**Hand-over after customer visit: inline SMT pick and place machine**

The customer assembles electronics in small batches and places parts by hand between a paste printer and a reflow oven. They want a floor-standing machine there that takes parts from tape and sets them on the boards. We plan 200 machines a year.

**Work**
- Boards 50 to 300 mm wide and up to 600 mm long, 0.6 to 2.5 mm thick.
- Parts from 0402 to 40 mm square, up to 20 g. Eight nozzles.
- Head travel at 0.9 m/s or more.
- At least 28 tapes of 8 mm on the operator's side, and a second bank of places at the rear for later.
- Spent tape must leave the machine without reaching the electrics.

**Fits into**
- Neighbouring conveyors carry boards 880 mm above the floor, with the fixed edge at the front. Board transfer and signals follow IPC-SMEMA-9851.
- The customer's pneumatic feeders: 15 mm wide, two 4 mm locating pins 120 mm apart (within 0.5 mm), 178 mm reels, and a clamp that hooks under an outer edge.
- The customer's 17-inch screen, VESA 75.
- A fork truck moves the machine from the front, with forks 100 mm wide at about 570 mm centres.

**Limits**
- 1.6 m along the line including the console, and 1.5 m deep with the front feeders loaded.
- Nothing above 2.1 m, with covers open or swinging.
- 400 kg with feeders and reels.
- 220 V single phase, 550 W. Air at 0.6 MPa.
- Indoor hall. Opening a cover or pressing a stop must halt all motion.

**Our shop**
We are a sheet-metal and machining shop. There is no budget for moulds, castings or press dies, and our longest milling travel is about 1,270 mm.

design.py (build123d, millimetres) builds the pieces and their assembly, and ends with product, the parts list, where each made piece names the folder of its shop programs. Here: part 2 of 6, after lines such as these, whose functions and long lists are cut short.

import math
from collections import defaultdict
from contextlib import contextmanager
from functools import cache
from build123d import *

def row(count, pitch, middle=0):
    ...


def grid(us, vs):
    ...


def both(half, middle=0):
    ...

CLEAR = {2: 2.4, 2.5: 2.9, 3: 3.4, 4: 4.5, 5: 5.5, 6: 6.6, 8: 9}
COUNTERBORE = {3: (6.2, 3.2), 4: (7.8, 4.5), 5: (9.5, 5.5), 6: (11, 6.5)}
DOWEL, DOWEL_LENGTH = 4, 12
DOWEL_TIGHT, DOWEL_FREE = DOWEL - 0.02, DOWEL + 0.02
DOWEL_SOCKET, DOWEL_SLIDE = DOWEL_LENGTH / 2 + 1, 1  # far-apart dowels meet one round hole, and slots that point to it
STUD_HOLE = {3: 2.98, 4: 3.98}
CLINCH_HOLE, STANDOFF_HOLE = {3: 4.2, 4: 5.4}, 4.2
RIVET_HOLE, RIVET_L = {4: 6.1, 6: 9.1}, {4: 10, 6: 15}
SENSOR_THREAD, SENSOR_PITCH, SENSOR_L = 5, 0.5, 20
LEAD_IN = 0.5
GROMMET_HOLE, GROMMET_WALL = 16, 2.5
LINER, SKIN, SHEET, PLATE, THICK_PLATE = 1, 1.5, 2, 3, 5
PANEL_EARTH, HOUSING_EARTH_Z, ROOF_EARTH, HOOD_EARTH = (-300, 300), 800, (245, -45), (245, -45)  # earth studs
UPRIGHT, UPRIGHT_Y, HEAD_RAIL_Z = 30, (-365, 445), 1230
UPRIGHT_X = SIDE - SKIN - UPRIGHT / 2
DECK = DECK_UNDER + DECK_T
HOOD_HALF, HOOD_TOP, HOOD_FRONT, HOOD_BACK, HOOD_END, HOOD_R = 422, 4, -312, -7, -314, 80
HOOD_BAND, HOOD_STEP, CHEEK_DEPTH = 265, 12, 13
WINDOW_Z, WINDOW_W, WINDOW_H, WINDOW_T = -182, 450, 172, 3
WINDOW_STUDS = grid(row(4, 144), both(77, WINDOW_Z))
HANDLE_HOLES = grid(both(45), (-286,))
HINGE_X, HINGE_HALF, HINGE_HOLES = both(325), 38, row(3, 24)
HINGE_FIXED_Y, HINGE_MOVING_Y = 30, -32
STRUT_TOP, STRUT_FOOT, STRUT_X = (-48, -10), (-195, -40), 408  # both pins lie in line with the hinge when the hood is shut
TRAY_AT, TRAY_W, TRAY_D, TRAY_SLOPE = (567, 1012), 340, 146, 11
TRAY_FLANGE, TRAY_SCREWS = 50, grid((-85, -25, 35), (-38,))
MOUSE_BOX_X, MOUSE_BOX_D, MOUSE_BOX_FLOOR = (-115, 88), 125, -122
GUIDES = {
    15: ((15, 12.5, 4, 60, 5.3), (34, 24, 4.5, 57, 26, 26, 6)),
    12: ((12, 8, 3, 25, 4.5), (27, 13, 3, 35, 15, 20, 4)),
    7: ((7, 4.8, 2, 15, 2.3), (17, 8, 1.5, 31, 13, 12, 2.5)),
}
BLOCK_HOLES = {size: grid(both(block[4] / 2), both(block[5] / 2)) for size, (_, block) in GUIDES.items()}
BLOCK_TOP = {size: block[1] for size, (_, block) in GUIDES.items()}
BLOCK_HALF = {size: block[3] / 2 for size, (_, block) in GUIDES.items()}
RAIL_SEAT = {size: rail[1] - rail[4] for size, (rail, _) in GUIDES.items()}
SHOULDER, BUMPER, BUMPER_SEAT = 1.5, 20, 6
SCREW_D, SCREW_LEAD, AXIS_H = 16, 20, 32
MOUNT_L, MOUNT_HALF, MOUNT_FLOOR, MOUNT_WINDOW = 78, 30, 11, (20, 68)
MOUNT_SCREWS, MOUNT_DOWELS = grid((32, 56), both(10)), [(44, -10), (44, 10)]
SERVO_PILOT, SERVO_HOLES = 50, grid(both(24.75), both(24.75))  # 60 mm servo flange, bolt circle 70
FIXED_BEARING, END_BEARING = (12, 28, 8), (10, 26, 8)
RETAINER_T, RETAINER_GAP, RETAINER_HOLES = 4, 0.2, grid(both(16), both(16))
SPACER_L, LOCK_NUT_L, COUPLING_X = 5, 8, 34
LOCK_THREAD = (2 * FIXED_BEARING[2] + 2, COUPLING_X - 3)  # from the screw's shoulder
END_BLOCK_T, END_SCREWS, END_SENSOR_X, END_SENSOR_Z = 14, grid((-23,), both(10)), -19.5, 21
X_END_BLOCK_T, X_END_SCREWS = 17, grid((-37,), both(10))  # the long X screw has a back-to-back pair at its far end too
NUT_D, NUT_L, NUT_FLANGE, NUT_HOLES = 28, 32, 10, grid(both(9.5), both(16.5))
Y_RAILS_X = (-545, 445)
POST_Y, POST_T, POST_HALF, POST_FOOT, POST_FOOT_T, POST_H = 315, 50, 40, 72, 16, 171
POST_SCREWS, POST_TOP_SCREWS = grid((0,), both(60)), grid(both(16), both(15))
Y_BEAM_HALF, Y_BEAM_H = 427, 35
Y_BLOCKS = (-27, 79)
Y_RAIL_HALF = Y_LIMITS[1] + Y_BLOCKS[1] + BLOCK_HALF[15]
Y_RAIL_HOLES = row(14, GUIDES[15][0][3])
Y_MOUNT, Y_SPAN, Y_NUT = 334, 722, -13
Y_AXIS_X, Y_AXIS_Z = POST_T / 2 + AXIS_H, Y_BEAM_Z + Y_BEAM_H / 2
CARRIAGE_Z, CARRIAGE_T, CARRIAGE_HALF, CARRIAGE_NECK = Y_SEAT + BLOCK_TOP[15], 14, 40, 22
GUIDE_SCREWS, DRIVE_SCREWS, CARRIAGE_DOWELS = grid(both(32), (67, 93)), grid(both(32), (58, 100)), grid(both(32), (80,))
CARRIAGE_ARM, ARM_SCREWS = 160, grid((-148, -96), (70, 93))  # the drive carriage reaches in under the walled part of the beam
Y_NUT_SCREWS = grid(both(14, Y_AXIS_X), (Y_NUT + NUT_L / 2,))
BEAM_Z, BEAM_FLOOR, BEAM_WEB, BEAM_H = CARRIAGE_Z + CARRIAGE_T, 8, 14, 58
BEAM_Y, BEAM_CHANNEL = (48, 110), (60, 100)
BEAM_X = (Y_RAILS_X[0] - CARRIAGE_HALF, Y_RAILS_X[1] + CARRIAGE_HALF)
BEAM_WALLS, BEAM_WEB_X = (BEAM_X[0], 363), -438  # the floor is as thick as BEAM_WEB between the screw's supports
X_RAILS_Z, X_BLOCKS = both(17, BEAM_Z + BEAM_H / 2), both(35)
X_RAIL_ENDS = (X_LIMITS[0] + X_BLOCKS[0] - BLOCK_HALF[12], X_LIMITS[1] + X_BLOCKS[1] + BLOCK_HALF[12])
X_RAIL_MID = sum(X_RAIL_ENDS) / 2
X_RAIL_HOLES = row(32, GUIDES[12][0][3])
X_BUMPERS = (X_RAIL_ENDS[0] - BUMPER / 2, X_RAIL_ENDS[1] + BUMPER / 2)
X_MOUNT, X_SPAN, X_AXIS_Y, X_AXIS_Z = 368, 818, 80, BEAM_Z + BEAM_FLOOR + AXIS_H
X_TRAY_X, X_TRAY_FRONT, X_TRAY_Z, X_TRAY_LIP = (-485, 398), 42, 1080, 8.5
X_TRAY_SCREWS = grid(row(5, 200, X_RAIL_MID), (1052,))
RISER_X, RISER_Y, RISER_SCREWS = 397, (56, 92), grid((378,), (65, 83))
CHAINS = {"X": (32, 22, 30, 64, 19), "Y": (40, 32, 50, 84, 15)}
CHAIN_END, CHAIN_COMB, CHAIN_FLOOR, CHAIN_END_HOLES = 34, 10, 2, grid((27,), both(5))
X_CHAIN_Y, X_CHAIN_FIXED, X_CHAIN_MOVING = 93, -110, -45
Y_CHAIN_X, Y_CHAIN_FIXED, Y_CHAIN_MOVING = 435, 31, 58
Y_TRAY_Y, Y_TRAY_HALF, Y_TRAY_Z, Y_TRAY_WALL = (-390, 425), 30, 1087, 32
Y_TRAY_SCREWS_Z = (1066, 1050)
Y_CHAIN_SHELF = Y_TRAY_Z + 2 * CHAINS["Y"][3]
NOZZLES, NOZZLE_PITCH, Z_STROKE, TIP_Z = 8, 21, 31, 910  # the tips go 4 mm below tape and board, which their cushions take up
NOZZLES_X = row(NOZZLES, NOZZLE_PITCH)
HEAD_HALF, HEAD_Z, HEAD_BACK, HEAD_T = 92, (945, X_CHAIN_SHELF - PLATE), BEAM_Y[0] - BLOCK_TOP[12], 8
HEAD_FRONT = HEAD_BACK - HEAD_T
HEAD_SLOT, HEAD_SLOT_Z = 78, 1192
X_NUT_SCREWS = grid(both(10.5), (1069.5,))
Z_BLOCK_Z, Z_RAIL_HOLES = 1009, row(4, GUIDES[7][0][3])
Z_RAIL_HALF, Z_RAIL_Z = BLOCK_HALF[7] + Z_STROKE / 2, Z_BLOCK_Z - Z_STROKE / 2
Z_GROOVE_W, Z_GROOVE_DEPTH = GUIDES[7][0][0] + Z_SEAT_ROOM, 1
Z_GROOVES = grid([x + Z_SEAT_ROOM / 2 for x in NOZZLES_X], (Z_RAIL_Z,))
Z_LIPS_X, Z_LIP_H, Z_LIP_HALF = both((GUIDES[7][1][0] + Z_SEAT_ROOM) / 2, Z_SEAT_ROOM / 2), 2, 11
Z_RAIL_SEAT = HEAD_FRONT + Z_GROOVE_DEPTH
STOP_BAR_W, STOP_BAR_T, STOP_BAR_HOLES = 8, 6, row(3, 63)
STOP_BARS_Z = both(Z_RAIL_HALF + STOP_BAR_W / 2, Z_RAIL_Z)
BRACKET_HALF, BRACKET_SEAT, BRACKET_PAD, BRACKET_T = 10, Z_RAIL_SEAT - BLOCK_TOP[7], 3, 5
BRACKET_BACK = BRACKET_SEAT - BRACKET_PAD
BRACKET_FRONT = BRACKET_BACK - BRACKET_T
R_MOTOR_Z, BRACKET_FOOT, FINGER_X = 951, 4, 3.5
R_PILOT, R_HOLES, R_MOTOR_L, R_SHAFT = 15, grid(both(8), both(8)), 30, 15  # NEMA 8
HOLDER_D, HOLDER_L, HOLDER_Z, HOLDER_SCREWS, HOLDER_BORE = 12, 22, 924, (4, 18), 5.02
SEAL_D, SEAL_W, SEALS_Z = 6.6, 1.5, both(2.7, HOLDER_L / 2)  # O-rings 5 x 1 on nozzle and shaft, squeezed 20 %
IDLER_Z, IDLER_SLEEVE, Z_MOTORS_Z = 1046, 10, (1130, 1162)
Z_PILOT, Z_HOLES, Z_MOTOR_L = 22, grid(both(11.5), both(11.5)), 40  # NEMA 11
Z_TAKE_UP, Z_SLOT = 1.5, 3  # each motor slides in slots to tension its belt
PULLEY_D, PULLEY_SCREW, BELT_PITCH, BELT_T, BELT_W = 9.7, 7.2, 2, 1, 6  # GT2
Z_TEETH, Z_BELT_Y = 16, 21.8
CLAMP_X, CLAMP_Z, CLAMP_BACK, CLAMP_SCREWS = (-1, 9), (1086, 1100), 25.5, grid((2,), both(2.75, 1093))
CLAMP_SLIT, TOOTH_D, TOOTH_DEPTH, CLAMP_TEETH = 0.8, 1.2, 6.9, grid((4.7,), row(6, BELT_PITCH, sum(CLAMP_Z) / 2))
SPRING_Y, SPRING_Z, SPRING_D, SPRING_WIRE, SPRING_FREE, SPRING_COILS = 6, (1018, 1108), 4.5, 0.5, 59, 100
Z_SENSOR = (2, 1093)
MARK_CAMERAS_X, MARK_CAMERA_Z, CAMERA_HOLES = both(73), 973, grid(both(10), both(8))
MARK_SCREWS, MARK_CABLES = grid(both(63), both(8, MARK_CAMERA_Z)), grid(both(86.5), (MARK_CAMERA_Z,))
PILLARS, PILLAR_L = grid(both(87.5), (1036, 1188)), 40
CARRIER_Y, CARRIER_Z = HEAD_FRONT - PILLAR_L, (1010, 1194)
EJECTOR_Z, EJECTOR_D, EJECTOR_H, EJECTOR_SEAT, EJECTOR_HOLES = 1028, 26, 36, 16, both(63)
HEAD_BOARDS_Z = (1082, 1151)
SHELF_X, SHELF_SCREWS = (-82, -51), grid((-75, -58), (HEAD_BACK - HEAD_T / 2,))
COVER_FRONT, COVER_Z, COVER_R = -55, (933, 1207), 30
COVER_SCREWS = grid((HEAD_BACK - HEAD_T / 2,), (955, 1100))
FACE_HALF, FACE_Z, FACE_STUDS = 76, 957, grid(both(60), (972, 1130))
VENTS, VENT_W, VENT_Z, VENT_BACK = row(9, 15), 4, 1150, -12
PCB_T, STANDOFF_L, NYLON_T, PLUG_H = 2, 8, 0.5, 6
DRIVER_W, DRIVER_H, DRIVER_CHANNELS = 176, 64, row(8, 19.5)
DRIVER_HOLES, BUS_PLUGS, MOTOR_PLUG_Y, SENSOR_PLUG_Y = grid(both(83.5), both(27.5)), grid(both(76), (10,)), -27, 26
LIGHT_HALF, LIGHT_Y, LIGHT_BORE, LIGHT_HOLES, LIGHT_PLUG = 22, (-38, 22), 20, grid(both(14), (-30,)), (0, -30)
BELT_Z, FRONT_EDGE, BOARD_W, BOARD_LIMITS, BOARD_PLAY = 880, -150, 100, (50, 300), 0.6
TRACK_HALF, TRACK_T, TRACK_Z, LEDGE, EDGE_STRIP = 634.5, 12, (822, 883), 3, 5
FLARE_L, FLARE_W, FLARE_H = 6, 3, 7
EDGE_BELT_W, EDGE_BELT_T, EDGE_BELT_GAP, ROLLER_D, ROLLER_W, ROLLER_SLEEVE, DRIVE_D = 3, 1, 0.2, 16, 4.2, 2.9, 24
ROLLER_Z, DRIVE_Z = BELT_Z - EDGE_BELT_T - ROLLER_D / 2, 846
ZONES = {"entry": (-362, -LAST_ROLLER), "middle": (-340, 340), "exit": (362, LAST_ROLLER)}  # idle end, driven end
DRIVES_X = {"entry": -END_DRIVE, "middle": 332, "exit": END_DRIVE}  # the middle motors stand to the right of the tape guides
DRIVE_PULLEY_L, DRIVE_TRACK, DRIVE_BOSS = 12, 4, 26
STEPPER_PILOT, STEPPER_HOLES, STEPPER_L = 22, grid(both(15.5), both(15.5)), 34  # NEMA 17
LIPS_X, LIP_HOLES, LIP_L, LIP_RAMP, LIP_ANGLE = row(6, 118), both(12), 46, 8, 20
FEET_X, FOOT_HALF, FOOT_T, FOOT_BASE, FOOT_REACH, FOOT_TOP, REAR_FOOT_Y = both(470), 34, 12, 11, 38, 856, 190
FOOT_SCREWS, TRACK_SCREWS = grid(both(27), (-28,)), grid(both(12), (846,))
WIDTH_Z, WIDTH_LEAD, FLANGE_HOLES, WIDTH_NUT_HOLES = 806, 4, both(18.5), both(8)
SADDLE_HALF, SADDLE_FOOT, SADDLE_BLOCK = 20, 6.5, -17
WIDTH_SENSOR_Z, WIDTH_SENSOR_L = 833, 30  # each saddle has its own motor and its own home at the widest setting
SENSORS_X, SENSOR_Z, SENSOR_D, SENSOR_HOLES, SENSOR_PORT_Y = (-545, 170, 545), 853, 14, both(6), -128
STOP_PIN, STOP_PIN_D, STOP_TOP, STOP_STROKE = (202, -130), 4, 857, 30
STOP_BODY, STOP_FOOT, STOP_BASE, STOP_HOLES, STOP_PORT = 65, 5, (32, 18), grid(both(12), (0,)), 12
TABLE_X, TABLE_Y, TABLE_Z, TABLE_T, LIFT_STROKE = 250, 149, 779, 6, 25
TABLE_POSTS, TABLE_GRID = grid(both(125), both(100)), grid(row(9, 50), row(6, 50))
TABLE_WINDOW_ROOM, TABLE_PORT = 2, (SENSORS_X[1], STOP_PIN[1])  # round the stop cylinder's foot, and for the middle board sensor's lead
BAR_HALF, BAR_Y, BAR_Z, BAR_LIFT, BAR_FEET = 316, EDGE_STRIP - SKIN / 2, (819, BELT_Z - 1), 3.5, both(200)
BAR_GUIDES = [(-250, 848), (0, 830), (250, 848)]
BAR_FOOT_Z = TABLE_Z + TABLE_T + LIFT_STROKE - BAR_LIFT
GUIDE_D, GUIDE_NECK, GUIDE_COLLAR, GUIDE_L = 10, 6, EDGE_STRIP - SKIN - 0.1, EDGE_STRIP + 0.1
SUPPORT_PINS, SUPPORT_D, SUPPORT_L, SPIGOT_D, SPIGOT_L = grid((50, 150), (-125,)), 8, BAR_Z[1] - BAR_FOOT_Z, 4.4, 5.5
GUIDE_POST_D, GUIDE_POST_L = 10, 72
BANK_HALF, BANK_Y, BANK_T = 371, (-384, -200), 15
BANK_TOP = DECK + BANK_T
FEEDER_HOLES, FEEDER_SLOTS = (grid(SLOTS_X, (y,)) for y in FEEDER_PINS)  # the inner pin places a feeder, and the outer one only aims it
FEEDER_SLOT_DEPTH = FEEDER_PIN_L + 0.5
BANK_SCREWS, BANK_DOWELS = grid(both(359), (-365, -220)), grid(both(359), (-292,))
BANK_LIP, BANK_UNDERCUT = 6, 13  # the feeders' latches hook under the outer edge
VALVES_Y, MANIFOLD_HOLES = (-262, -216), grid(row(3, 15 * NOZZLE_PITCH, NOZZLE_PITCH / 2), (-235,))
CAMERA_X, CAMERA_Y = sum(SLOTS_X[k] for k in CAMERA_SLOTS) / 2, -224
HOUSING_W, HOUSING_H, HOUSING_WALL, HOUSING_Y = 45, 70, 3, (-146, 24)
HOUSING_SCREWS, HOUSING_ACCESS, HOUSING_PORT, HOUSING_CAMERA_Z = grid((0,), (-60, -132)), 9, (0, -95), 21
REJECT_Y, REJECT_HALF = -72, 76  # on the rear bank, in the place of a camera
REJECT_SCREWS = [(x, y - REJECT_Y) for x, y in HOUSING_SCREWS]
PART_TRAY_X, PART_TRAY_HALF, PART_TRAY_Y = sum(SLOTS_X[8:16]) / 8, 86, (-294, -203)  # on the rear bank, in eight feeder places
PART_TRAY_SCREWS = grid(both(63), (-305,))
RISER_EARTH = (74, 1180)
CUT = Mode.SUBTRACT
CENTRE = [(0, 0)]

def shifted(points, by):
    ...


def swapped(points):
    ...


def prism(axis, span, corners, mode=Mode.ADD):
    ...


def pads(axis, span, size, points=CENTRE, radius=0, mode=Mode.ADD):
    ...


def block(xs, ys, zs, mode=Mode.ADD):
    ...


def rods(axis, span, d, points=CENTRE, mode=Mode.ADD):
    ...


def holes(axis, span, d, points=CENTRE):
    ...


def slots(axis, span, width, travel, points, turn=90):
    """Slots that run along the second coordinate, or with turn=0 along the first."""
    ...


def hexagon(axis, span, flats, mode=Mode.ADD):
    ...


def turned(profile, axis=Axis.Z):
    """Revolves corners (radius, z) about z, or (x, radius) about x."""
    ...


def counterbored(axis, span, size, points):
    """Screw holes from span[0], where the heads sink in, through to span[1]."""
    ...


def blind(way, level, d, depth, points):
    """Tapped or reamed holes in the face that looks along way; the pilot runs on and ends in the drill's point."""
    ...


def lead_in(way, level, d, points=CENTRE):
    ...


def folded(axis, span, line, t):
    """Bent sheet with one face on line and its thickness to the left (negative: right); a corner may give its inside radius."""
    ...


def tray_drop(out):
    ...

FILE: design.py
@cache
def make_mouse_box():
    """Its back bears on the column and props the keyboard tray."""
    left, right = MOUSE_BOX_X
    relief, under = 2 * SHEET + 0.5, -SHEET / math.cos(math.radians(TRAY_SLOPE))
    with BuildPart() as box:
        folded("y", (-MOUSE_BOX_D, -relief), [(left, 0), (left, MOUSE_BOX_FLOOR), (right, MOUSE_BOX_FLOOR), (right, 0)], SHEET)
        folded("x", (left + relief, right - relief), [(-relief, MOUSE_BOX_FLOOR), (0, MOUSE_BOX_FLOOR), (0, -TRAY_FLANGE - 1)], SHEET)
        prism("x", MOUSE_BOX_X, [(0, under), (-TRAY_D, under + tray_drop(TRAY_D)), (-TRAY_D, 10), (0, 10)], CUT)
    return box.part


# ---------------------------------------------------------------- Hood


def hood_line(inset):
    """The hood's section, inset from its outside, from the hinge to the lower edge."""
    return [(HOOD_BACK, HOOD_TOP - inset), (HOOD_FRONT + inset, HOOD_TOP - inset, HOOD_R - inset), (HOOD_FRONT + inset, HOOD_END)]


def hood_skin(span, inset):
    back, (y, z, radius), end = hood_line(inset)
    folded("x", span, [back, (y, z, radius - SKIN), end], SKIN)


@cache
def make_hood_middle():
    through = (HOOD_FRONT, HOOD_FRONT + HOOD_STEP + SKIN)
    with BuildPart() as skin:
        hood_skin(both(HOOD_BAND - SKIN), HOOD_STEP)
        pads("y", through, (WINDOW_W - 32, WINDOW_H - 32), [(0, WINDOW_Z)], 4, CUT)
        holes("y", through, STUD_HOLE[3], WINDOW_STUDS)
        holes("y", through, CLEAR[6], HANDLE_HOLES)
        holes("z", (HOOD_TOP - HOOD_STEP - SKIN, HOOD_TOP), STUD_HOLE[4], [HOOD_EARTH])
    return skin.part


@cache
def make_hood_left():
    with BuildPart() as skin:
        hood_skin((-HOOD_HALF, -HOOD_BAND), 0)
        holes("z", (0, HOOD_TOP), STUD_HOLE[4], shifted(grid(HINGE_HOLES, (HINGE_MOVING_Y,)), [(HINGE_X[0], 0)]))
    return skin.part


@cache
def make_hood_right():
    with BuildPart() as skin:
        mirror(make_hood_left(), Plane.YZ)
    return skin.part


@cache
def make_hood_rib():
    with BuildPart() as rib:
        prism("x", both(SKIN / 2), hood_line(0) + hood_line(HOOD_STEP + SKIN)[::-1])
    return rib.part


@cache
def make_hood_cheek():
    (y, z), edge = STRUT_TOP, HOOD_TOP - CHEEK_DEPTH
    lug = [(y - 26, edge, 8), (y - 9, z - 11, 9), (y + 9, z - 11, 9), (y + 26, edge, 8), (HOOD_BACK, edge)]
    with BuildPart() as cheek:
        prism("x", both(THICK_PLATE / 2), hood_line(SKIN) + hood_line(CHEEK_DEPTH)[:0:-1] + lug)
        holes("x", both(THICK_PLATE / 2), 5, [STRUT_TOP])
    return cheek.part


@cache
def make_hood_lip():
    inner = HOOD_FRONT + HOOD_STEP + 2 * SKIN
    with BuildPart() as lip:
        folded("x", both(HOOD_HALF), [(HOOD_FRONT, HOOD_END), (inner, HOOD_END), (inner, HOOD_END + 16)], -SKIN)
    return lip.part


@cache
def make_window():
    with BuildPart() as pane:
        pads("y", (0, WINDOW_T), (WINDOW_W, WINDOW_H), radius=5)
        holes("y", (0, WINDOW_T), 4.2, shifted(WINDOW_STUDS, [(0, -WINDOW_Z)]))
    return pane.part


# ---------------------------------------------------------------- Gantry


@cache
def make_post():
    root = POST_FOOT_T
    side = [(POST_FOOT, 0), (POST_FOOT, root), (POST_HALF, root, 11), (POST_HALF, POST_H)]
    with BuildPart() as post:
        prism("x", both(POST_T / 2), side + [(-c[0], *c[1:]) for c in side[::-1]])
        pads("x", both(POST_T / 2), (48, 116), [(0, 78)], 14, CUT)
        holes("z", (0, root), CLEAR[8], POST_SCREWS)
        blind("+z", POST_H, 6, 14, POST_TOP_SCREWS)
        blind("-z", 0, DOWEL_FREE, DOWEL_SOCKET, CENTRE)
        blind("+z", POST_H, DOWEL_TIGHT, DOWEL_LENGTH / 2, CENTRE)
    return post.part


Y_BEAM_SCREWS, Y_BEAM_SEAT = shifted(POST_TOP_SCREWS, grid((0,), both(POST_Y))), Y_BEAM_H - 7


def y_beam():
    block(both(POST_T / 2), both(Y_BEAM_HALF), (0, Y_BEAM_H))
    blind("+z", Y_BEAM_H, 4, 12, grid((0,), Y_RAIL_HOLES))
    blind("+z", Y_BEAM_H, 5, 12, grid((0,), both(Y_RAIL_HALF + BUMPER / 2)))
    holes("z", (0, Y_BEAM_H), CLEAR[6], Y_BEAM_SCREWS)
    holes("z", (Y_BEAM_H + SHOULDER, Y_BEAM_SEAT), COUNTERBORE[6][0], Y_BEAM_SCREWS)
    blind("-z", 0, DOWEL_FREE, DOWEL_SOCKET, [(0, POST_Y)])
    slots("z", (0, DOWEL_SOCKET), DOWEL_FREE, DOWEL_SLIDE, [(0, -POST_Y)])


@cache
def make_y_guide_beam():
    """It has no shoulder: its rail is screwed tight last, as the gantry is run along it, and so lies parallel to the other."""
    with BuildPart() as beam:
        y_beam()
    return beam.part


@cache
def make_y_drive_beam():
    mount, end = [(Y_MOUNT, Y_BEAM_H / 2)], [(Y_MOUNT - Y_SPAN, Y_BEAM_H / 2)]
    with BuildPart() as beam:
        block((GUIDES[15][0][0] / 2, POST_T / 2), both(Y_RAIL_HALF), (Y_BEAM_H, Y_BEAM_H + SHOULDER))
        y_beam()
        blind("+x", POST_T / 2, 5, 10, shifted(MOUNT_SCREWS, mount) + shifted(END_SCREWS, end))
        blind("+x", POST_T / 2, DOWEL_TIGHT, DOWEL_LENGTH / 2, shifted(MOUNT_DOWELS, mount))
    return beam.part


CARRIAGE_BLOCK_SCREWS = shifted(swapped(BLOCK_HOLES[15]), grid((0,), Y_BLOCKS))
CARRIAGE_FRONT = Y_BLOCKS[0] - BLOCK_HALF[15]


def carriage(corners, beam_screws):
    """The plate on two Y blocks."""
    prism("z", (0, CARRIAGE_T), corners)
    counterbored("z", (CARRIAGE_T, 0), 4, CARRIAGE_BLOCK_SCREWS)
    holes("z", (0, CARRIAGE_T), CLEAR[5], beam_screws)
    holes("z", (0, CARRIAGE_T), DOWEL_TIGHT, CARRIAGE_DOWELS)


@cache
def make_guide_carriage():
    half, neck, front, (near, back) = CARRIAGE_HALF, CARRIAGE_NECK, CARRIAGE_FRONT, BEAM_Y
    with BuildPart() as plate:
        carriage([(half, back, 3), (-half, back, 3), (-half, front, 3), (neck, front, 3), (neck, near, 10), (half, near, 3)], GUIDE_SCREWS)
    return plate.part


@cache
def make_drive_carriage():
    half, arm, front, (near, back) = CARRIAGE_HALF, -CARRIAGE_ARM, CARRIAGE_FRONT, BEAM_Y
    out, wing = Y_AXIS_X + 24, Y_NUT + NUT_L + 4
    with BuildPart() as plate:
        carriage([(half, back, 3), (arm, back, 3), (arm, near, 3), (-half, near, 10), (-half, front, 3), (out, front, 3), (out, wing, 3), (half, wing, 10)], DRIVE_SCREWS + ARM_SCREWS)
        holes("z", (0, CARRIAGE_T), CLEAR[5], Y_NUT_SCREWS)
    return plate.part


BEAM_SCREWS = shifted(GUIDE_SCREWS, [(Y_RAILS_X[0], 0)]) + shifted(DRIVE_SCREWS, [(Y_RAILS_X[1], 0)])
BEAM_ARM_SCREWS = shifted(ARM_SCREWS, [(Y_RAILS_X[1], 0)])
*BEAM_SLOTS, BEAM_DOWEL = shifted(CARRIAGE_DOWELS, grid(Y_RAILS_X, (0,)))


@cache
def make_x_beam():
    """A channel with the ball screw inside; the land between the rails is their common shoulder."""
    floor, front, rail_half = (0, BEAM_FLOOR), BEAM_Y[0], GUIDES[12][0][0] / 2
    low, high = (z - BEAM_Z for z in X_RAILS_Z)
    mount, end, (near, far) = [(X_MOUNT, X_AXIS_Y)], [(X_MOUNT - X_SPAN, X_AXIS_Y)], BEAM_CHANNEL
    with BuildPart() as beam:
        block(BEAM_X, BEAM_Y, floor)
        block(BEAM_WALLS, BEAM_Y, (0, BEAM_H))
        block(BEAM_WALLS, BEAM_CHANNEL, (BEAM_WEB, BEAM_H), CUT)
        prism("z", (BEAM_FLOOR, BEAM_WEB), [(BEAM_X[0], near), (BEAM_WEB_X, near, 10.5), (BEAM_WEB_X, far, 10.5), (BEAM_X[0], far)], CUT)
        block(X_RAIL_ENDS, (front - SHOULDER, front), (low + rail_half, high - rail_half))
        holes("y", (front, near), 3, grid([X_RAIL_MID + x for x in X_RAIL_HOLES], (high,)))
        blind("-y", front, 3, 8, grid([X_RAIL_MID + x for x in X_RAIL_HOLES], (low,)))
        holes("y", (front, near), 5, grid(X_BUMPERS, (BEAM_H / 2,)))
        holes("y", (far, BEAM_Y[1]), 4, shifted(X_TRAY_SCREWS, [(0, -BEAM_Z)]))
        holes("z", floor, 5, BEAM_SCREWS + shifted(MOUNT_SCREWS, mount) + shifted(X_END_SCREWS, end))
        holes("z", (0, BEAM_WEB), 5, BEAM_ARM_SCREWS)
        holes("z", floor, DOWEL_FREE, [BEAM_DOWEL])
        slots("z", floor, DOWEL_FREE, DOWEL_SLIDE, BEAM_SLOTS, turn=0)
        holes("z", floor, DOWEL_TIGHT, shifted(MOUNT_DOWELS, mount))
    return beam.part


@cache
def make_motor_mount():
    """Holds the screw's angular-contact pair and the servo in one line; the outer rings stand proud, so the retainer clamps them."""
    floor, (_, seat, width) = (-AXIS_H, MOUNT_FLOOR - AXIS_H), FIXED_BEARING
    with BuildPart() as mount:
        block((RETAINER_GAP, MOUNT_L), both(MOUNT_HALF), (-AXIS_H, MOUNT_HALF))
        pads("z", (floor[1], MOUNT_HALF), (MOUNT_WINDOW[1] - MOUNT_WINDOW[0], 40), [(sum(MOUNT_WINDOW) / 2, 0)], 10.5, CUT)
        holes("x", (0, 2 * width), seat)
        holes("x", (0, MOUNT_WINDOW[0] + 5), 22)
        holes("x", (MOUNT_WINDOW[1] - 9, MOUNT_L), 34)
        holes("x", (MOUNT_L - 3.5, MOUNT_L), SERVO_PILOT + 0.03)
        lead_in("-x", RETAINER_GAP, seat)
        lead_in("+x", MOUNT_L, SERVO_PILOT + 0.03)
        blind("-x", RETAINER_GAP, 4, 9, RETAINER_HOLES)
        blind("+x", MOUNT_L, 5, 11, SERVO_HOLES)
        holes("z", floor, CLEAR[5], MOUNT_SCREWS)
        holes("z", floor, DOWEL_FREE, MOUNT_DOWELS)
    return mount.part


@cache
def make_bearing_retainer():
    with BuildPart() as plate:
        pads("x", (-RETAINER_T, 0), (46, 46), radius=5)
        holes("x", (-RETAINER_T, 0), 23)
        holes("x", (-RETAINER_T, 0), CLEAR[4], RETAINER_HOLES)
    return plate.part


def end_block(t, foot_screws):
    """A wall with the home sensor's thread, on a foot."""
    half, foot = 18, (-AXIS_H, MOUNT_FLOOR - AXIS_H)
    block((-t, 0), both(half), (-AXIS_H, 28))
    block((foot_screws[0][0] - 8, 0), both(half), foot)
    holes("x", (-t, 0), SENSOR_THREAD, [(0, END_SENSOR_Z)])
    holes("z", foot, CLEAR[5], foot_screws)


@cache
def make_end_block():
    """Carries the Y screw's floating bearing and the home sensor."""
    _, seat, width = END_BEARING
    with BuildPart() as end:
        end_block(END_BLOCK_T, END_SCREWS)
        holes("x", (-width - 1, 0), seat)
        holes("x", (-END_BLOCK_T, 0), 21)
        lead_in("+x", 0, seat)
    return end.part


@cache
def make_x_end_block():
    """Its bearing pair keeps the X screw's far end from tilting; the outer rings slide in the plain H7 bore as screw and beam grow."""
    seat = FIXED_BEARING[1]
    with BuildPart() as end:
        end_block(X_END_BLOCK_T, X_END_SCREWS)
        holes("x", (-X_END_BLOCK_T, 0), seat)
        lead_in("+x", 0, seat)
    return end.part


def nut_seat():
    holes("x", (0, NUT_L), NUT_D + 0.02)
    lead_in("-x", 0, NUT_D + 0.02)
    blind("-x", 0, 4, 10, NUT_HOLES)


@cache
def make_y_nut_bracket():
    top = CARRIAGE_Z - Y_AXIS_Z
    with BuildPart() as bracket:
        prism("x", (0, NUT_L), [(-19, -24, 5), (top, -24), (top, 24), (-19, 24, 5)])
        nut_seat()
        blind("+y", top, 5, 12, [(y - Y_NUT, x - Y_AXIS_X) for x, y in Y_NUT_SCREWS])
    return bracket.part


@cache
def make_x_nut_bracket():
    """Reaches from the head plate over the beam's front wall and down to the nut."""
    half, front = 17, HEAD_BACK - X_AXIS_Y
    under, top = both(5.5, X_NUT_SCREWS[0][1] - X_AXIS_Z)
    with BuildPart() as bracket:
        prism("x", (0, NUT_L), [(-half, -24, 5), (half, -24, 5), (half, top, 5), (front, top), (front, under), (-half, under, 6.5)])
        nut_seat()
        blind("-y", front, 4, 10, [(x + NUT_L / 2, z - X_AXIS_Z) for x, z in X_NUT_SCREWS])
    return bracket.part


def chain_end_holes(pin, way, lane):
    """Along and across a chain, for the end bracket that reaches from its pin along way."""
    return [(pin + way * along, lane + side) for along, side in CHAIN_END_HOLES]


X_TRAY_NUTS = chain_end_holes(X_CHAIN_FIXED - CHAINS["X"][0], -1, X_CHAIN_Y) + RISER_SCREWS


@cache
def make_x_chain_tray():
    back, through = BEAM_Y[1] + SHEET, (-SHEET, 0)
    with BuildPart() as tray:
        folded("x", (X_TRAY_X[0], BEAM_WALLS[1]), [(X_TRAY_FRONT, X_TRAY_LIP), (X_TRAY_FRONT, 0), (back, 0), (back, -38)], -SHEET)
        block((BEAM_WALLS[1], X_TRAY_X[1]), (X_TRAY_FRONT + 8, RISER_Y[1] + 10), through)
        holes("y", (BEAM_Y[1], back), CLEAR[4], shifted(X_TRAY_SCREWS, [(0, -X_TRAY_Z)]))
        holes("z", through, CLINCH_HOLE[3], X_TRAY_NUTS)
    return tray.part


@cache
def make_chain_riser():
    """Stands on the X chain's tray and carries the moving end of the Y chain."""
    top = Y_CHAIN_SHELF - X_TRAY_Z
    with BuildPart() as riser:
        folded("y", RISER_Y, [(RISER_X - 27, 0), (RISER_X, 0), (RISER_X, top - PLATE), (Y_CHAIN_X + Y_TRAY_HALF, top - PLATE)], PLATE)
        holes("z", (0, PLATE), CLEAR[3], RISER_SCREWS)
        holes("x", (RISER_X - PLATE, RISER_X), STUD_HOLE[4], shifted([RISER_EARTH], [(0, -X_TRAY_Z)]))
        holes("z", (top - PLATE, top), 3, swapped(chain_end_holes(Y_CHAIN_MOVING, 1, Y_CHAIN_X)))
    return riser.part


@cache
def make_y_chain_tray():
    """A shelf with a lip on its left, on two arms that reach the uprights of the right side."""
    left, right = both(Y_TRAY_HALF, Y_CHAIN_X)
    wall, through, arm = UPRIGHT_X - UPRIGHT / 2, (-THICK_PLATE, 0), UPRIGHT / 2
    front, rear = sorted(-y for y in UPRIGHT_Y)
    with BuildPart() as tray:
        folded("y", (Y_TRAY_Y[0] + 190, Y_TRAY_Y[1]), [(left, Y_TRAY_WALL), (left, 0), (right, 0)], -THICK_PLATE)
        block((left + 2 * THICK_PLATE, right), Y_TRAY_Y, through)
        prism("z", through, [(right, Y_TRAY_Y[0]), (wall - 40, front - arm), (wall - 20, front - arm), (wall - 20, front + arm), (right, Y_TRAY_Y[0] + 42)])
        prism("z", through, [(right, rear - 50), (wall - 20, rear - arm), (wall - 20, rear + arm), (right, rear + arm)])
        for y in (front, rear):
            folded("y", both(arm, y), [(wall - 20, 0), (wall, 0), (wall, -46)], -THICK_PLATE)
        holes("x", (wall - THICK_PLATE, wall), CLEAR[4], grid((front, rear), [z - Y_TRAY_Z for z in Y_TRAY_SCREWS_Z]))
        holes("z", through, 3, swapped(chain_end_holes(Y_CHAIN_FIXED + CHAINS["Y"][0], 1, Y_CHAIN_X)))
    return tray.part


# ---------------------------------------------------------------- Head

Z_MOTORS = [(x, Z_MOTORS_Z[k % 2]) for k, x in enumerate(NOZZLES_X)]
HEAD_BLOCK_SCREWS = shifted(BLOCK_HOLES[12], grid(X_BLOCKS, X_RAILS_Z))
Z_RAIL_SCREWS = grid(NOZZLES_X, [Z_RAIL_Z + z for z in Z_RAIL_HOLES])
Z_BLOCK_SCREWS = shifted(swapped(BLOCK_HOLES[7]), [(0, Z_BLOCK_Z)])


@cache
def make_head_plate():
    through = (HEAD_FRONT, HEAD_BACK)
    with BuildPart() as plate:
        block(both(HEAD_HALF), through, HEAD_Z)
        pads("y", through, (2 * HEAD_SLOT, 13), [(0, HEAD_SLOT_Z)], 6, CUT)
        counterbored("y", through, 3, HEAD_BLOCK_SCREWS + MARK_SCREWS)
        counterbored("y", through, 4, X_NUT_SCREWS)
        holes("y", through, 3, grid(STOP_BAR_HOLES, STOP_BARS_Z) + grid(NOZZLES_X, (IDLER_Z, SPRING_Z[1])) + PILLARS)
        holes("y", through, 2, Z_RAIL_SCREWS)
        slots("y", (HEAD_FRONT, Z_RAIL_SEAT), Z_GROOVE_W, 2 * Z_RAIL_HALF, Z_GROOVES)
        slots("y", through, Z_PILOT + 0.2, Z_TAKE_UP, Z_MOTORS)
        slots("y", through, Z_SLOT, Z_TAKE_UP, shifted(Z_HOLES, Z_MOTORS))
        holes("y", through, SENSOR_THREAD, shifted([Z_SENSOR], grid(NOZZLES_X, (0,))))
        holes("y", through, 5.5, MARK_CABLES)
        blind("+x", HEAD_HALF, 3, 7, COVER_SCREWS)
        blind("-x", -HEAD_HALF, 3, 7, COVER_SCREWS)
        holes("z", (HEAD_SLOT_Z, HEAD_Z[1]), 3, SHELF_SCREWS)
    return plate.part


@cache
def make_z_stop_bar():
    with BuildPart() as bar:
        block(both(NOZZLES * NOZZLE_PITCH / 2), (-STOP_BAR_T, 0), both(STOP_BAR_W / 2))
        holes("y", (-STOP_BAR_T, 0), CLEAR[3], grid(STOP_BAR_HOLES, (0,)))
    return bar.part

@cache
def make_z_bracket():
    """Carries the R motor on its foot; its finger reaches up past the idler to the belt."""
    web, half, foot = (BRACKET_FRONT, BRACKET_BACK), BRACKET_HALF, (R_MOTOR_Z - BRACKET_FOOT, R_MOTOR_Z)
    shoulder, (neck, top) = Z_BLOCK_Z + BLOCK_HALF[7], CLAMP_Z
    finger = [(CLAMP_X[0], top), (CLAMP_X[0], neck), (FINGER_X, neck - 5, 6), (FINGER_X, shoulder, 6), (-half, shoulder)]
    with BuildPart() as bracket:
        prism("y", web, [(-half, foot[0]), (half, foot[0]), (half, top), *finger])
        block(both(half), (-half, web[0]), foot)
        block(both(half), (web[1], BRACKET_SEAT), (Z_BLOCK_Z - BLOCK_HALF[7], shoulder - 3))
        for lip in zip(Z_LIPS_X, both(half)):
            block(lip, (BRACKET_SEAT, BRACKET_SEAT + Z_LIP_H), both(Z_LIP_HALF, Z_BLOCK_Z))
        holes("z", foot, R_PILOT + 0.03)
        holes("z", foot, CLEAR[2], R_HOLES)
        holes("y", (web[0], BRACKET_SEAT), CLEAR[2], Z_BLOCK_SCREWS)
        holes("y", web, CLEAR[2], CLAMP_SCREWS)
        holes("y", (web[0], BRACKET_SEAT), 3, [(0, SPRING_Z[0])])
    return bracket.part


@cache
def make_belt_clamp():
    """The belt's back goes into the slit and six of its teeth into the pockets; the head plate keeps it from sliding out."""
    with BuildPart() as clamp:
        block(CLAMP_X, (BRACKET_BACK, CLAMP_BACK), CLAMP_Z)
        block((PULLEY_D / 2, PULLEY_D / 2 + CLAMP_SLIT), (Z_BELT_Y - BELT_W / 2, CLAMP_BACK), CLAMP_Z, CUT)
        holes("y", (CLAMP_BACK - TOOTH_DEPTH, CLAMP_BACK), TOOTH_D, CLAMP_TEETH)
        holes("y", (BRACKET_BACK, CLAMP_BACK), 2, CLAMP_SCREWS)
    return clamp.part


@cache
def make_nozzle_holder():
    with BuildPart() as holder:
        rods("z", (0, HOLDER_L), HOLDER_D)
        chamfer(holder.edges().filter_by(GeomType.CIRCLE), LEAD_IN)
        holes("z", (0, HOLDER_L), HOLDER_BORE)
        lead_in("+z", HOLDER_L, HOLDER_BORE)
        lead_in("-z", 0, HOLDER_BORE)
        for z in SEALS_Z:
            holes("z", both(SEAL_W / 2, z), SEAL_D)
        holes("y", (-HOLDER_D, 0), 3, grid((0,), HOLDER_SCREWS))
    return holder.part


SPRING_L = SPRING_Z[1] - SPRING_Z[0] - 2


@cache
def make_return_spring():
    with BuildPart() as spring:
        rods("z", (0, SPRING_L), SPRING_D)
        holes("z", (0, SPRING_L), SPRING_D - 2 * SPRING_WIRE)
    return spring.part


HEAD_BOARD_HOLES, HEAD_PLUGS_Y = shifted(DRIVER_HOLES, grid((0,), HEAD_BOARDS_Z)), CARRIER_Y - STANDOFF_L - PCB_T - PLUG_H


@cache
def make_board_carrier():
    through, half, (low, high) = (CARRIER_Y - SHEET, CARRIER_Y), HEAD_HALF - 0.5, CARRIER_Z
    notch = [(HEAD_SLOT, high), (HEAD_SLOT, high - 10, 3), (-HEAD_SLOT, high - 10, 3), (-HEAD_SLOT, high)]
    with BuildPart() as carrier:
        prism("y", through, [(-half, low, 3), (half, low, 3), (half, high, 3), *notch, (-half, high, 3)])
        holes("y", through, CLEAR[3], PILLARS)
        holes("y", through, STANDOFF_HOLE, HEAD_BOARD_HOLES)
        holes("y", through, CLINCH_HOLE[3], grid(EJECTOR_HOLES, (EJECTOR_Z,)))
    return carrier.part


@cache
def make_chain_shelf():
    with BuildPart() as shelf:
        pads("z", (0, PLATE), (SHELF_X[1] - SHELF_X[0], BEAM_Y[1] - HEAD_FRONT + 1), [(sum(SHELF_X) / 2, (BEAM_Y[1] + HEAD_FRONT - 1) / 2)], radius=3)
        holes("z", (0, PLATE), CLEAR[3], SHELF_SCREWS)
        holes("z", (0, PLATE), 3, chain_end_holes(X_CHAIN_MOVING, -1, X_CHAIN_Y))
    return shelf.part


@cache
def make_head_cover():
    out, (low, top), r = HEAD_HALF + SKIN, COVER_Z, SKIN
    knee, flat = top - COVER_R - 2, HEAD_HALF - r
    with BuildPart() as cover:
        folded("z", (low, knee), [(-out, HEAD_BACK), (-out, COVER_FRONT, r), (out, COVER_FRONT, r), (out, HEAD_BACK)], SKIN)
        folded("x", both(flat), [(COVER_FRONT, knee), (COVER_FRONT, top, COVER_R - SKIN), (HEAD_FRONT - 2, top)], -SKIN)
        for span in ((-out, -HEAD_HALF), (HEAD_HALF, out)):
            prism("x", span, [(COVER_FRONT + r + SKIN, knee), (HEAD_BACK, knee), (HEAD_BACK, top), (COVER_FRONT + r + SKIN, top, COVER_R - 2)])
        block(both(VENTS[-1] + 6), (COVER_FRONT, VENT_BACK + 2), (VENT_Z - 2, top), CUT)
        holes("x", both(out), CLEAR[3], COVER_SCREWS)
        holes("y", (COVER_FRONT, COVER_FRONT + SKIN), CLEAR[3], FACE_STUDS)
    return cover.part


@cache
def make_head_face():
    through, top = (COVER_FRONT - SKIN, COVER_FRONT), COVER_Z[1]
    with BuildPart() as face:
        folded("x", both(FACE_HALF), [(COVER_FRONT, FACE_Z), (COVER_FRONT, top, COVER_R), (HEAD_FRONT - 12, top)], SKIN)
        fillet(face.edges().filter_by(Axis.Y).group_by(Axis.Z)[0], 12)
        pads("z", (VENT_Z, top + SKIN), (VENT_W, VENT_BACK - through[0]), grid(VENTS, ((VENT_BACK + through[0]) / 2,)), mode=CUT)
        holes("y", through, STUD_HOLE[3], FACE_STUDS)
    return face.part


@cache
def make_driver_board():
    """Eight stepper channels, each with an encoder counter, a sensor input and a valve output."""
    with BuildPart() as board:
        pads("z", (0, PCB_T), (DRIVER_W, DRIVER_H))
        holes("z", (0, PCB_T), 3.2, DRIVER_HOLES)
    return board.part


# ---------------------------------------------------------------- Conveyor, feeder banks and camera

ROLLERS = grid([x for ends in ZONES.values() for x in ends], (ROLLER_Z,))
DRIVES = grid([*DRIVES_X.values(), -DRIVES_X["middle"]], (DRIVE_Z,))  # the rear rail is the front one turned round, and uses the other middle seat
SENSOR_SCREWS = shifted(grid(SENSOR_HOLES, (SENSOR_Z,)), grid(SENSORS_X, (0,)))
LIP_SCREWS = shifted(grid(LIP_HOLES, (-TRACK_T / 2,)), grid(LIPS_X, (0,)))


@cache
def make_conveyor_rail():
    """Its inner face is y = 0; the ledges carry the upper runs of the belts, and both ends flare above them."""
    through, bed, top = (0, -TRACK_T), BELT_Z - EDGE_BELT_T, TRACK_Z[1]
    with BuildPart() as rail:
        block(both(TRACK_HALF), through, TRACK_Z)
        for ends in ZONES.values():
            block((min(ends) + ROLLER_D, max(ends) - ROLLER_D), (0, LEDGE), (bed - 5, bed))
        for side in (1, -1):
            prism("z", (top - FLARE_H, top), [(side * (TRACK_HALF - FLARE_L), 0), (side * TRACK_HALF, -FLARE_W), (side * TRACK_HALF, 0)], CUT)
        holes("y", through, STEPPER_PILOT + 0.5, DRIVES)
        counterbored("y", through, 3, shifted(STEPPER_HOLES, DRIVES))
        holes("y", through, 3, ROLLERS + SENSOR_SCREWS)
        holes("y", through, 4, BAR_GUIDES)
        holes("y", through, 5, shifted(TRACK_SCREWS, grid(FEET_X, (0,))))
        blind("+z", top, 3, 7, LIP_SCREWS)
    return rail.part


@cache
def make_rail_lip():
    """Both ends are bent up, so that a bowed board runs in under it either way."""
    ramp = Vector(LIP_RAMP, 0).rotate(Axis.Z, LIP_ANGLE)
    end = LIP_L / 2 + ramp.X
    with BuildPart() as lip:
        folded("y", (-TRACK_T, EDGE_STRIP), [(-end, ramp.Y), (-LIP_L / 2, 0), (LIP_L / 2, 0), (end, ramp.Y)], SKIN)
        holes("z", (0, SKIN), CLEAR[3], grid(LIP_HOLES, (-TRACK_T / 2,)))
    return lip.part


@cache
def make_drive_pulley():
    bore, track, boss, c = 5.02 / 2, DRIVE_D / 2, DRIVE_BOSS / 2, LEAD_IN
    with BuildPart() as pulley:
        turned([(bore, 0), (track, 0), (track, DRIVE_TRACK), (boss, DRIVE_TRACK), (boss, DRIVE_PULLEY_L - c), (boss - c, DRIVE_PULLEY_L), (bore, DRIVE_PULLEY_L)])
        lead_in("-z", 0, 2 * bore)
        holes("y", (-boss, 0), 3, [(0, (DRIVE_TRACK + DRIVE_PULLEY_L) / 2)])
    return pulley.part


@cache
def make_rail_foot():
    """At the front it takes the fixed rail and a width motor, at the rear a flange bearing and a home sensor."""
    wall, axis = (-FOOT_T, 0), [(0, WIDTH_Z - DECK)]
    with BuildPart() as foot:
        block(both(FOOT_HALF), wall, (0, FOOT_TOP - DECK))
        block(both(FOOT_HALF), (-FOOT_REACH, 0), (0, FOOT_BASE))
        holes("y", wall, STEPPER_PILOT + 0.5, axis)
        counterbored("y", wall[::-1], 3, shifted(STEPPER_HOLES, axis))
        holes("y", wall, 4, shifted(grid(FLANGE_HOLES, (0,)), axis))
        holes("y", wall, CLEAR[5], shifted([*TRACK_SCREWS, (0, WIDTH_SENSOR_Z)], [(0, -DECK)]))
        holes("z", (0, FOOT_BASE), CLEAR[5], FOOT_SCREWS)
    return foot.part


SADDLE_Z = DECK + BLOCK_TOP[12]
SADDLE_SCREWS = shifted(swapped(BLOCK_HOLES[12]), [(0, SADDLE_BLOCK)])


@cache
def make_width_saddle():
    wall, axis = (0, FOOT_T), [(0, WIDTH_Z - SADDLE_Z)]
    with BuildPart() as saddle:
        block(both(SADDLE_HALF), wall, (0, FOOT_TOP - SADDLE_Z))
        block(both(SADDLE_HALF), (SADDLE_BLOCK - 13, FOOT_T), (0, SADDLE_FOOT))
        holes("y", wall, 10.2, axis)
        holes("y", wall, 3, shifted(grid(WIDTH_NUT_HOLES, (0,)), axis))
        holes("y", wall, CLEAR[5], shifted(TRACK_SCREWS, [(0, -SADDLE_Z)]))
        holes("z", (0, SADDLE_FOOT), CLEAR[3], SADDLE_SCREWS)
    return saddle.part


@cache
def make_clamp_bar():
    """Hangs on three guides until the table takes it up by its feet; the board sensor passes through its window."""
    through, (low, top) = both(SKIN / 2), BAR_Z
    feet = [corner for x in BAR_FEET for corner in ((x - 7, low, 2), (x - 7, BAR_FOOT_Z), (x + 7, BAR_FOOT_Z), (x + 7, low, 2))]
    with BuildPart() as bar:
        prism("y", through, [(-BAR_HALF, low), *feet, (BAR_HALF, low), (BAR_HALF, top, 1), (-BAR_HALF, top, 1)])
        pads("y", through, (24, 18), [(SENSORS_X[1], SENSOR_Z - 2)], 1, CUT)
        slots("y", through, GUIDE_NECK + 0.3, BAR_LIFT - 0.3, shifted(BAR_GUIDES, [(0, -BAR_LIFT / 2)]))
    return bar.part


@cache
def make_clamp_guide():
    bore, collar, neck = CLEAR[4] / 2, GUIDE_D / 2, GUIDE_NECK / 2
    with BuildPart() as guide:
        turned([(bore, 0), (collar, 0), (collar, GUIDE_COLLAR), (neck, GUIDE_COLLAR), (neck, GUIDE_L), (bore, GUIDE_L)])
    return guide.part


@cache
def make_support_table():
    with BuildPart() as table:
        pads("z", (0, TABLE_T), (2 * TABLE_X, 2 * TABLE_Y), radius=8)
        holes("z", (0, TABLE_T), CLEAR[6], TABLE_POSTS)
        holes("z", (0, TABLE_T), CLEAR[5])
        holes("z", (0, TABLE_T), CLEAR[4], TABLE_GRID)
        pads("z", (0, TABLE_T), [side + 2 * TABLE_WINDOW_ROOM for side in STOP_BASE], [STOP_PIN], 4, CUT)
        holes("z", (0, TABLE_T), GROMMET_HOLE, [TABLE_PORT])
    return table.part


@cache
def make_support_pin():
    """Dropped by hand into any hole of the table; its tip is level with the clamp bars."""
    r, spigot, c = SUPPORT_D / 2, SPIGOT_D / 2, LEAD_IN
    with BuildPart() as pin:
        turned([(0, -SPIGOT_L), (spigot - c, -SPIGOT_L), (spigot, c - SPIGOT_L), (spigot, 0), (r, 0), (r, SUPPORT_L - 8), (1, SUPPORT_L), (0, SUPPORT_L)])
    return pin.part


@cache
def make_guide_post():
    r, c = GUIDE_POST_D / 2 - 0.02, LEAD_IN
    with BuildPart() as post:
        turned([(0, 0), (r - c, 0), (r, c), (r, GUIDE_POST_L - c), (r - c, GUIDE_POST_L), (0, GUIDE_POST_L)])
        blind("+z", GUIDE_POST_L, 6, 12, CENTRE)
    return post.part


HOUSING_AT = [(CAMERA_X, CAMERA_Y)]


@cache
def make_feeder_bank():
    """A locating hole for each tape feeder, and a slot that points to it; air comes up through the hole."""
    through = (0, BANK_T)
    with BuildPart() as bank:
        block(both(BANK_HALF), BANK_Y, through)
        block(both(BANK_HALF), (BANK_Y[0], BANK_Y[0] + BANK_UNDERCUT), (0, BANK_T - BANK_LIP), CUT)
        holes("z", through, DOWEL_FREE, FEEDER_HOLES + BANK_DOWELS[:1])
        slots("z", (BANK_T - FEEDER_SLOT_DEPTH, BANK_T), DOWEL_FREE, DOWEL_SLIDE, FEEDER_SLOTS)
        slots("z", (0, DOWEL_SOCKET), DOWEL_FREE, DOWEL_SLIDE, BANK_DOWELS[1:], turn=0)
        counterbored("z", through[::-1], 6, BANK_SCREWS)
        holes("z", through, 4, MANIFOLD_HOLES + shifted(HOUSING_SCREWS, HOUSING_AT) + shifted(PART_TRAY_SCREWS, [(PART_TRAY_X, 0)]))
        holes("z", through, GROMMET_HOLE + 6, shifted([HOUSING_PORT], HOUSING_AT))
    return bank.part


@cache
def make_camera_housing():
    top, floor, wall = (0, HOUSING_H / 2), (-HOUSING_H / 2, 0), (-HOUSING_W / 2, 0)
    with BuildPart() as housing:
        pads("y", HOUSING_Y, (HOUSING_W, HOUSING_H))
        pads("y", HOUSING_Y, (HOUSING_W - 2 * HOUSING_WALL, HOUSING_H - 2 * HOUSING_WALL), mode=CUT)
        holes("z", top, LIGHT_BORE)
        holes("z", top, 3, LIGHT_HOLES)
        holes("z", top, HOUSING_ACCESS, HOUSING_SCREWS)
        holes("z", floor, CLEAR[4], HOUSING_SCREWS)
        holes("z", floor, GROMMET_HOLE, [HOUSING_PORT])
        holes("x", wall, CLEAR[3], shifted(CAMERA_HOLES, [(0, HOUSING_CAMERA_Z - HOUSING_H / 2)]))
    return housing.part


@cache
def make_light_board():
    with BuildPart() as board:
        block(both(LIGHT_HALF), LIGHT_Y, (0, PCB_T))
        holes("z", (0, PCB_T), LIGHT_BORE)
        holes("z", (0, PCB_T), 3.2, LIGHT_HOLES)
    return board.part


@cache
def make_reject_box():
    half, length, height = 30, REJECT_HALF, 34
    with BuildPart() as box:
        folded("y", both(length - 2 * SKIN - 0.5), [(-half, height), (-half, 0), (half, 0), (half, height)], SKIN)
        folded("x", both(half - 2 * SKIN - 0.5), [(-length, height), (-length, 0), (length, 0), (length, height)], SKIN)
        holes("z", (0, SKIN), CLEAR[4], REJECT_SCREWS)
    return box.part


@cache
def make_part_tray():
    """Parts too large for tape lie on it at the height of the boards; it stands on its outer edge."""
    (outer, inner), half, rim, relief = PART_TRAY_Y, PART_TRAY_HALF, 10, 2 * SHEET + 0.5
    floor = BELT_Z - BANK_TOP - SHEET
    with BuildPart() as tray:
        folded("x", both(half - relief), [(outer - 22, 0), (outer, 0), (outer, floor), (inner, floor), (inner, floor + rim)], SHEET)
        folded("y", (outer + relief, inner - relief), [(-half, floor + rim), (-half, floor), (half, floor), (half, floor + rim)], SHEET)
        holes("z", (0, SHEET), CLEAR[4], PART_TRAY_SCREWS)
    return tray.part


# ---------------------------------------------------------------- Standard parts

CAP_HEADS = {2: (3.8, 1.5), 2.5: (4.5, 2), 3: (5.5, 2.5), 4: (7, 3), 5: (8.5, 4), 6: (10, 5), 8: (13, 6)}
BUTTON_HEADS = {3: (5.7, 1.65, 2), 4: (7.6, 2.2, 2.5), 6: (10.5, 3.3, 4)}
NUTS = {3: (5.5, 2.4), 4: (7, 3.2), 16: (24, 14.8)}


def shank(d, length):
    return [(d / 2, 0), (d / 2, 0.12 * d - length), (0.38 * d, -length), (0, -length)]


@cache
def make_screw(d, length):
    head, key = CAP_HEADS[d]
    with BuildPart() as screw:
        turned([(0, d), (head / 2 - d / 12, d), (head / 2, 0.9 * d), (head / 2, 0), *shank(d, length)])
        hexagon("z", (0.45 * d, d), key, CUT)
    return screw.part


@cache
def make_button_screw(d, length):
    head, high, key = BUTTON_HEADS[d]
    with BuildPart() as screw:
        turned([(0, high), (0.2 * head, high), (0.455 * head, 0.4 * high), (head / 2, 0.15 * high), (head / 2, 0), *shank(d, length)])
        hexagon("z", (0.3 * high, high), key, CUT)
    return screw.part


@cache
def make_set_screw(d, length):
    with BuildPart() as screw:
        turned([(0, 0), *shank(d, length)])
        hexagon("z", (-0.39 * d, 0), d / 2, CUT)
    return screw.part


@cache
def make_nut(d):
    flats, high = NUTS[d]
    with BuildPart() as nut:
        hexagon("z", (0, high), flats)
        holes("z", (0, high), d)
    return nut.part


@cache
def make_stud(d, length):
    with BuildPart() as stud:
        turned([(0, 0), (d / 2, 0), (d / 2, length - 0.12 * d), (0.38 * d, length), (0, length)])
    return stud.part


@cache
def make_clinch_nut(d):
    with BuildPart() as nut:
        rods("z", (0, d / 2), {3: 6.3, 4: 7.9}[d])
        rods("z", (-0.9, 0), CLINCH_HOLE[d])
        holes("z", (-0.9, d / 2), d)
    return nut.part


@cache
def make_rivet_nut(d):
    """Flush with the wall at z = 0; its small head and the bulge that setting raises behind the wall are left off"""
    with BuildPart() as nut:
        rods("z", (-RIVET_L[d], 0), RIVET_HOLE[d])
        holes("z", (-RIVET_L[d], 0), d)
        holes("z", (-d, 0), CLEAR[d])
    return nut.part


@cache
def make_thin_nut(d, flats, height):
    with BuildPart() as nut:
        hexagon("z", (0, height), flats)
        holes("z", (0, height), d)
    return nut.part


@cache
def make_ball_plunger():
    """Its ball is drawn as a cone, pushed back as far as the nozzle's groove holds it"""
    with BuildPart() as plunger:
        turned([(0, 0), (1.5, 0), (1.5, -5), (0.95, -5), (0.4, -5.5), (0, -5.5)])
        hexagon("z", (-1.2, 0), 1.5, CUT)
    return plunger.part


@cache
def make_ring(bore, outside, length):
    """A sleeve, washer or bearing ring that stands on z = 0."""
    with BuildPart() as ring:
        rods("z", (0, length), outside)
        holes("z", (0, length), bore)
    return ring.part


def make_inner_ring(bore, outside, width):
    return make_ring(bore, bore + 5.1, width)


def make_outer_ring(bore, outside, width):
    return make_ring(bore + 5.2, outside, width)


@cache
def make_dowel():
    r, c = DOWEL / 2, 0.4
    with BuildPart() as pin:
        turned([(0, 0), (r - c, 0), (r, c), (r, DOWEL_LENGTH - c), (r - c, DOWEL_LENGTH), (0, DOWEL_LENGTH)])
    return pin.part


@cache
def make_o_ring():
    with BuildPart() as ring:
        Torus(3, 0.5)
    return ring.part


@cache
def make_rubber_pad():
    with BuildPart() as pad:
        turned([(0, 0), (5, 0), (4.2, -3), (0, -3)])
    return pad.part


@cache
def make_spring_post(seat):
    """Screwed into a face at y = seat; the spring's hook lies in its neck."""
    neck = both(2.5, seat - SPRING_Y)
    with BuildPart() as post:
        turned([(0, neck[1] + 1), (2, neck[1] + 1), (2, neck[1]), (1, neck[1]), (1, neck[0]), (2.5, neck[0]), (2.5, 0), *shank(3, 6)])
    return post.part


@cache
def make_spacer_pillar():
    with BuildPart() as pillar:
        hexagon("z", (0, PILLAR_L), 5)
        rods("z", (-6, 0), 3)
        holes("z", (PILLAR_L - 8, PILLAR_L), 3)
    return pillar.part


# ---------------------------------------------------------------- Bought motion parts


def rail_section(size, play=0):
    width, height = GUIDES[size][0][:2]
    half, groove = width / 2 + play, both(height / 8 - play, 0.62 * height)
    side = [(half, 0), (half, groove[0]), (half - 0.8, groove[0]), (half - 0.8, groove[1]), (half, groove[1]), (half, height + play)]
    return side + [(-u, v) for u, v in side[::-1]]


@cache
def make_guide_rail(size, length, hole_count):
    _, height, screw, pitch, _ = GUIDES[size][0]
    points = grid(row(hole_count, pitch), (0,))
    with BuildPart() as rail:
        prism("x", both(length / 2), rail_section(size))
        holes("z", (0, height), screw + 0.5, points)
        holes("z", (RAIL_SEAT[size], height), CAP_HEADS[screw][0] + 0.5, points)
    return rail.part


@cache
def make_guide_block(size):
    width, top, under, length, _, _, depth = GUIDES[size][1]
    with BuildPart() as slider:
        block(both(length / 2 - 4), both(width / 2), (under, top))
        block(both(length / 2), both(width / 2 - 0.4), (under, top - 0.4))  # end caps and wipers
        prism("x", both(length / 2), rail_section(size, 0.04), CUT)
        holes("z", (top - depth, top), GUIDES[size][0][2], BLOCK_HOLES[size])
    return slider.part


@cache
def make_bumper(length, height):
    with BuildPart() as bumper:
        pads("z", (0, height), (BUMPER, length), radius=2)
        holes("z", (0, height), CLEAR[5])
        holes("z", (BUMPER_SEAT, height), COUNTERBORE[5][0])
    return bumper.part


@cache
def make_ball_screw(span, far_pair=False):
    """Its far journal takes one bearing, or a pair with spacer and lock nut. Its ball track is left plain"""
    r, far, near, journal, end = SCREW_D / 2, END_BEARING[0] / 2, FIXED_BEARING[0] / 2, LOCK_THREAD[1], COUPLING_X + 11
    if far_pair:
        steps = [(-span - journal, near), (-span, near), (-span, r)]
    else:
        steps = [(-span - END_BEARING[2] - 1, far), (-span, far), (-span, r - 1), (-span + 1, r)]
    steps += [(0, r), (0, near), (journal, near), (journal, 5), (end, 5)]
    with BuildPart() as screw:
        turned([(steps[0][0], 0), *steps, (end, 0)], Axis.X)
    return screw.part


@cache
def make_ball_nut():
    flange = (-NUT_FLANGE, 0)
    with BuildPart() as nut:
        rods("x", flange, 48)
        block(flange, both(16), both(24), Mode.INTERSECT)
        rods("x", (0, NUT_L), NUT_D - 0.02)
        holes("x", (-NUT_FLANGE, NUT_L), SCREW_D + 0.1)
        holes("x", flange, CLEAR[4], NUT_HOLES)
    return nut.part


@cache
def make_coupling():
    with BuildPart() as coupling:
        turned([(0, 5), (0, 16), (12, 16), (12, 13), (15, 13), (15, 15.5), (17, 15.5), (17, 13), (20, 13), (20, 16), (32, 16), (32, 7), (13, 7), (13, 5)], Axis.X)
    return coupling.part


@cache
def make_servo():
    relieved = [(-19, -30), (19, -30), (19, -20), (20, -19), (30, -19), (30, 19), (20, 19), (19, 20), (19, 30), (-19, 30), (-19, 20), (-20, 19), (-30, 19), (-30, -19), (-20, -19), (-19, -20)]
    with BuildPart() as servo:
        pads("x", (0, 7), (60, 60), radius=4)
        prism("x", (7, 84), relieved)
        rods("x", (84, 112), 52)  # encoder
        rods("x", (-3, 0), SERVO_PILOT)
        pads("y", (-40, -24), (18, 16), [(60, 0), (99, 0)])  # power and encoder sockets
        holes("x", (0, 7), CLEAR[5], SERVO_HOLES)
        holes("x", (-3, 80), 14.1)
    return servo.part


@cache
def make_shaft(axis, d, start, end, bore=0):
    with BuildPart() as shaft:
        rods(axis, (start, end), d)
        if bore:
            holes(axis, (start, end), bore)
    return shaft.part
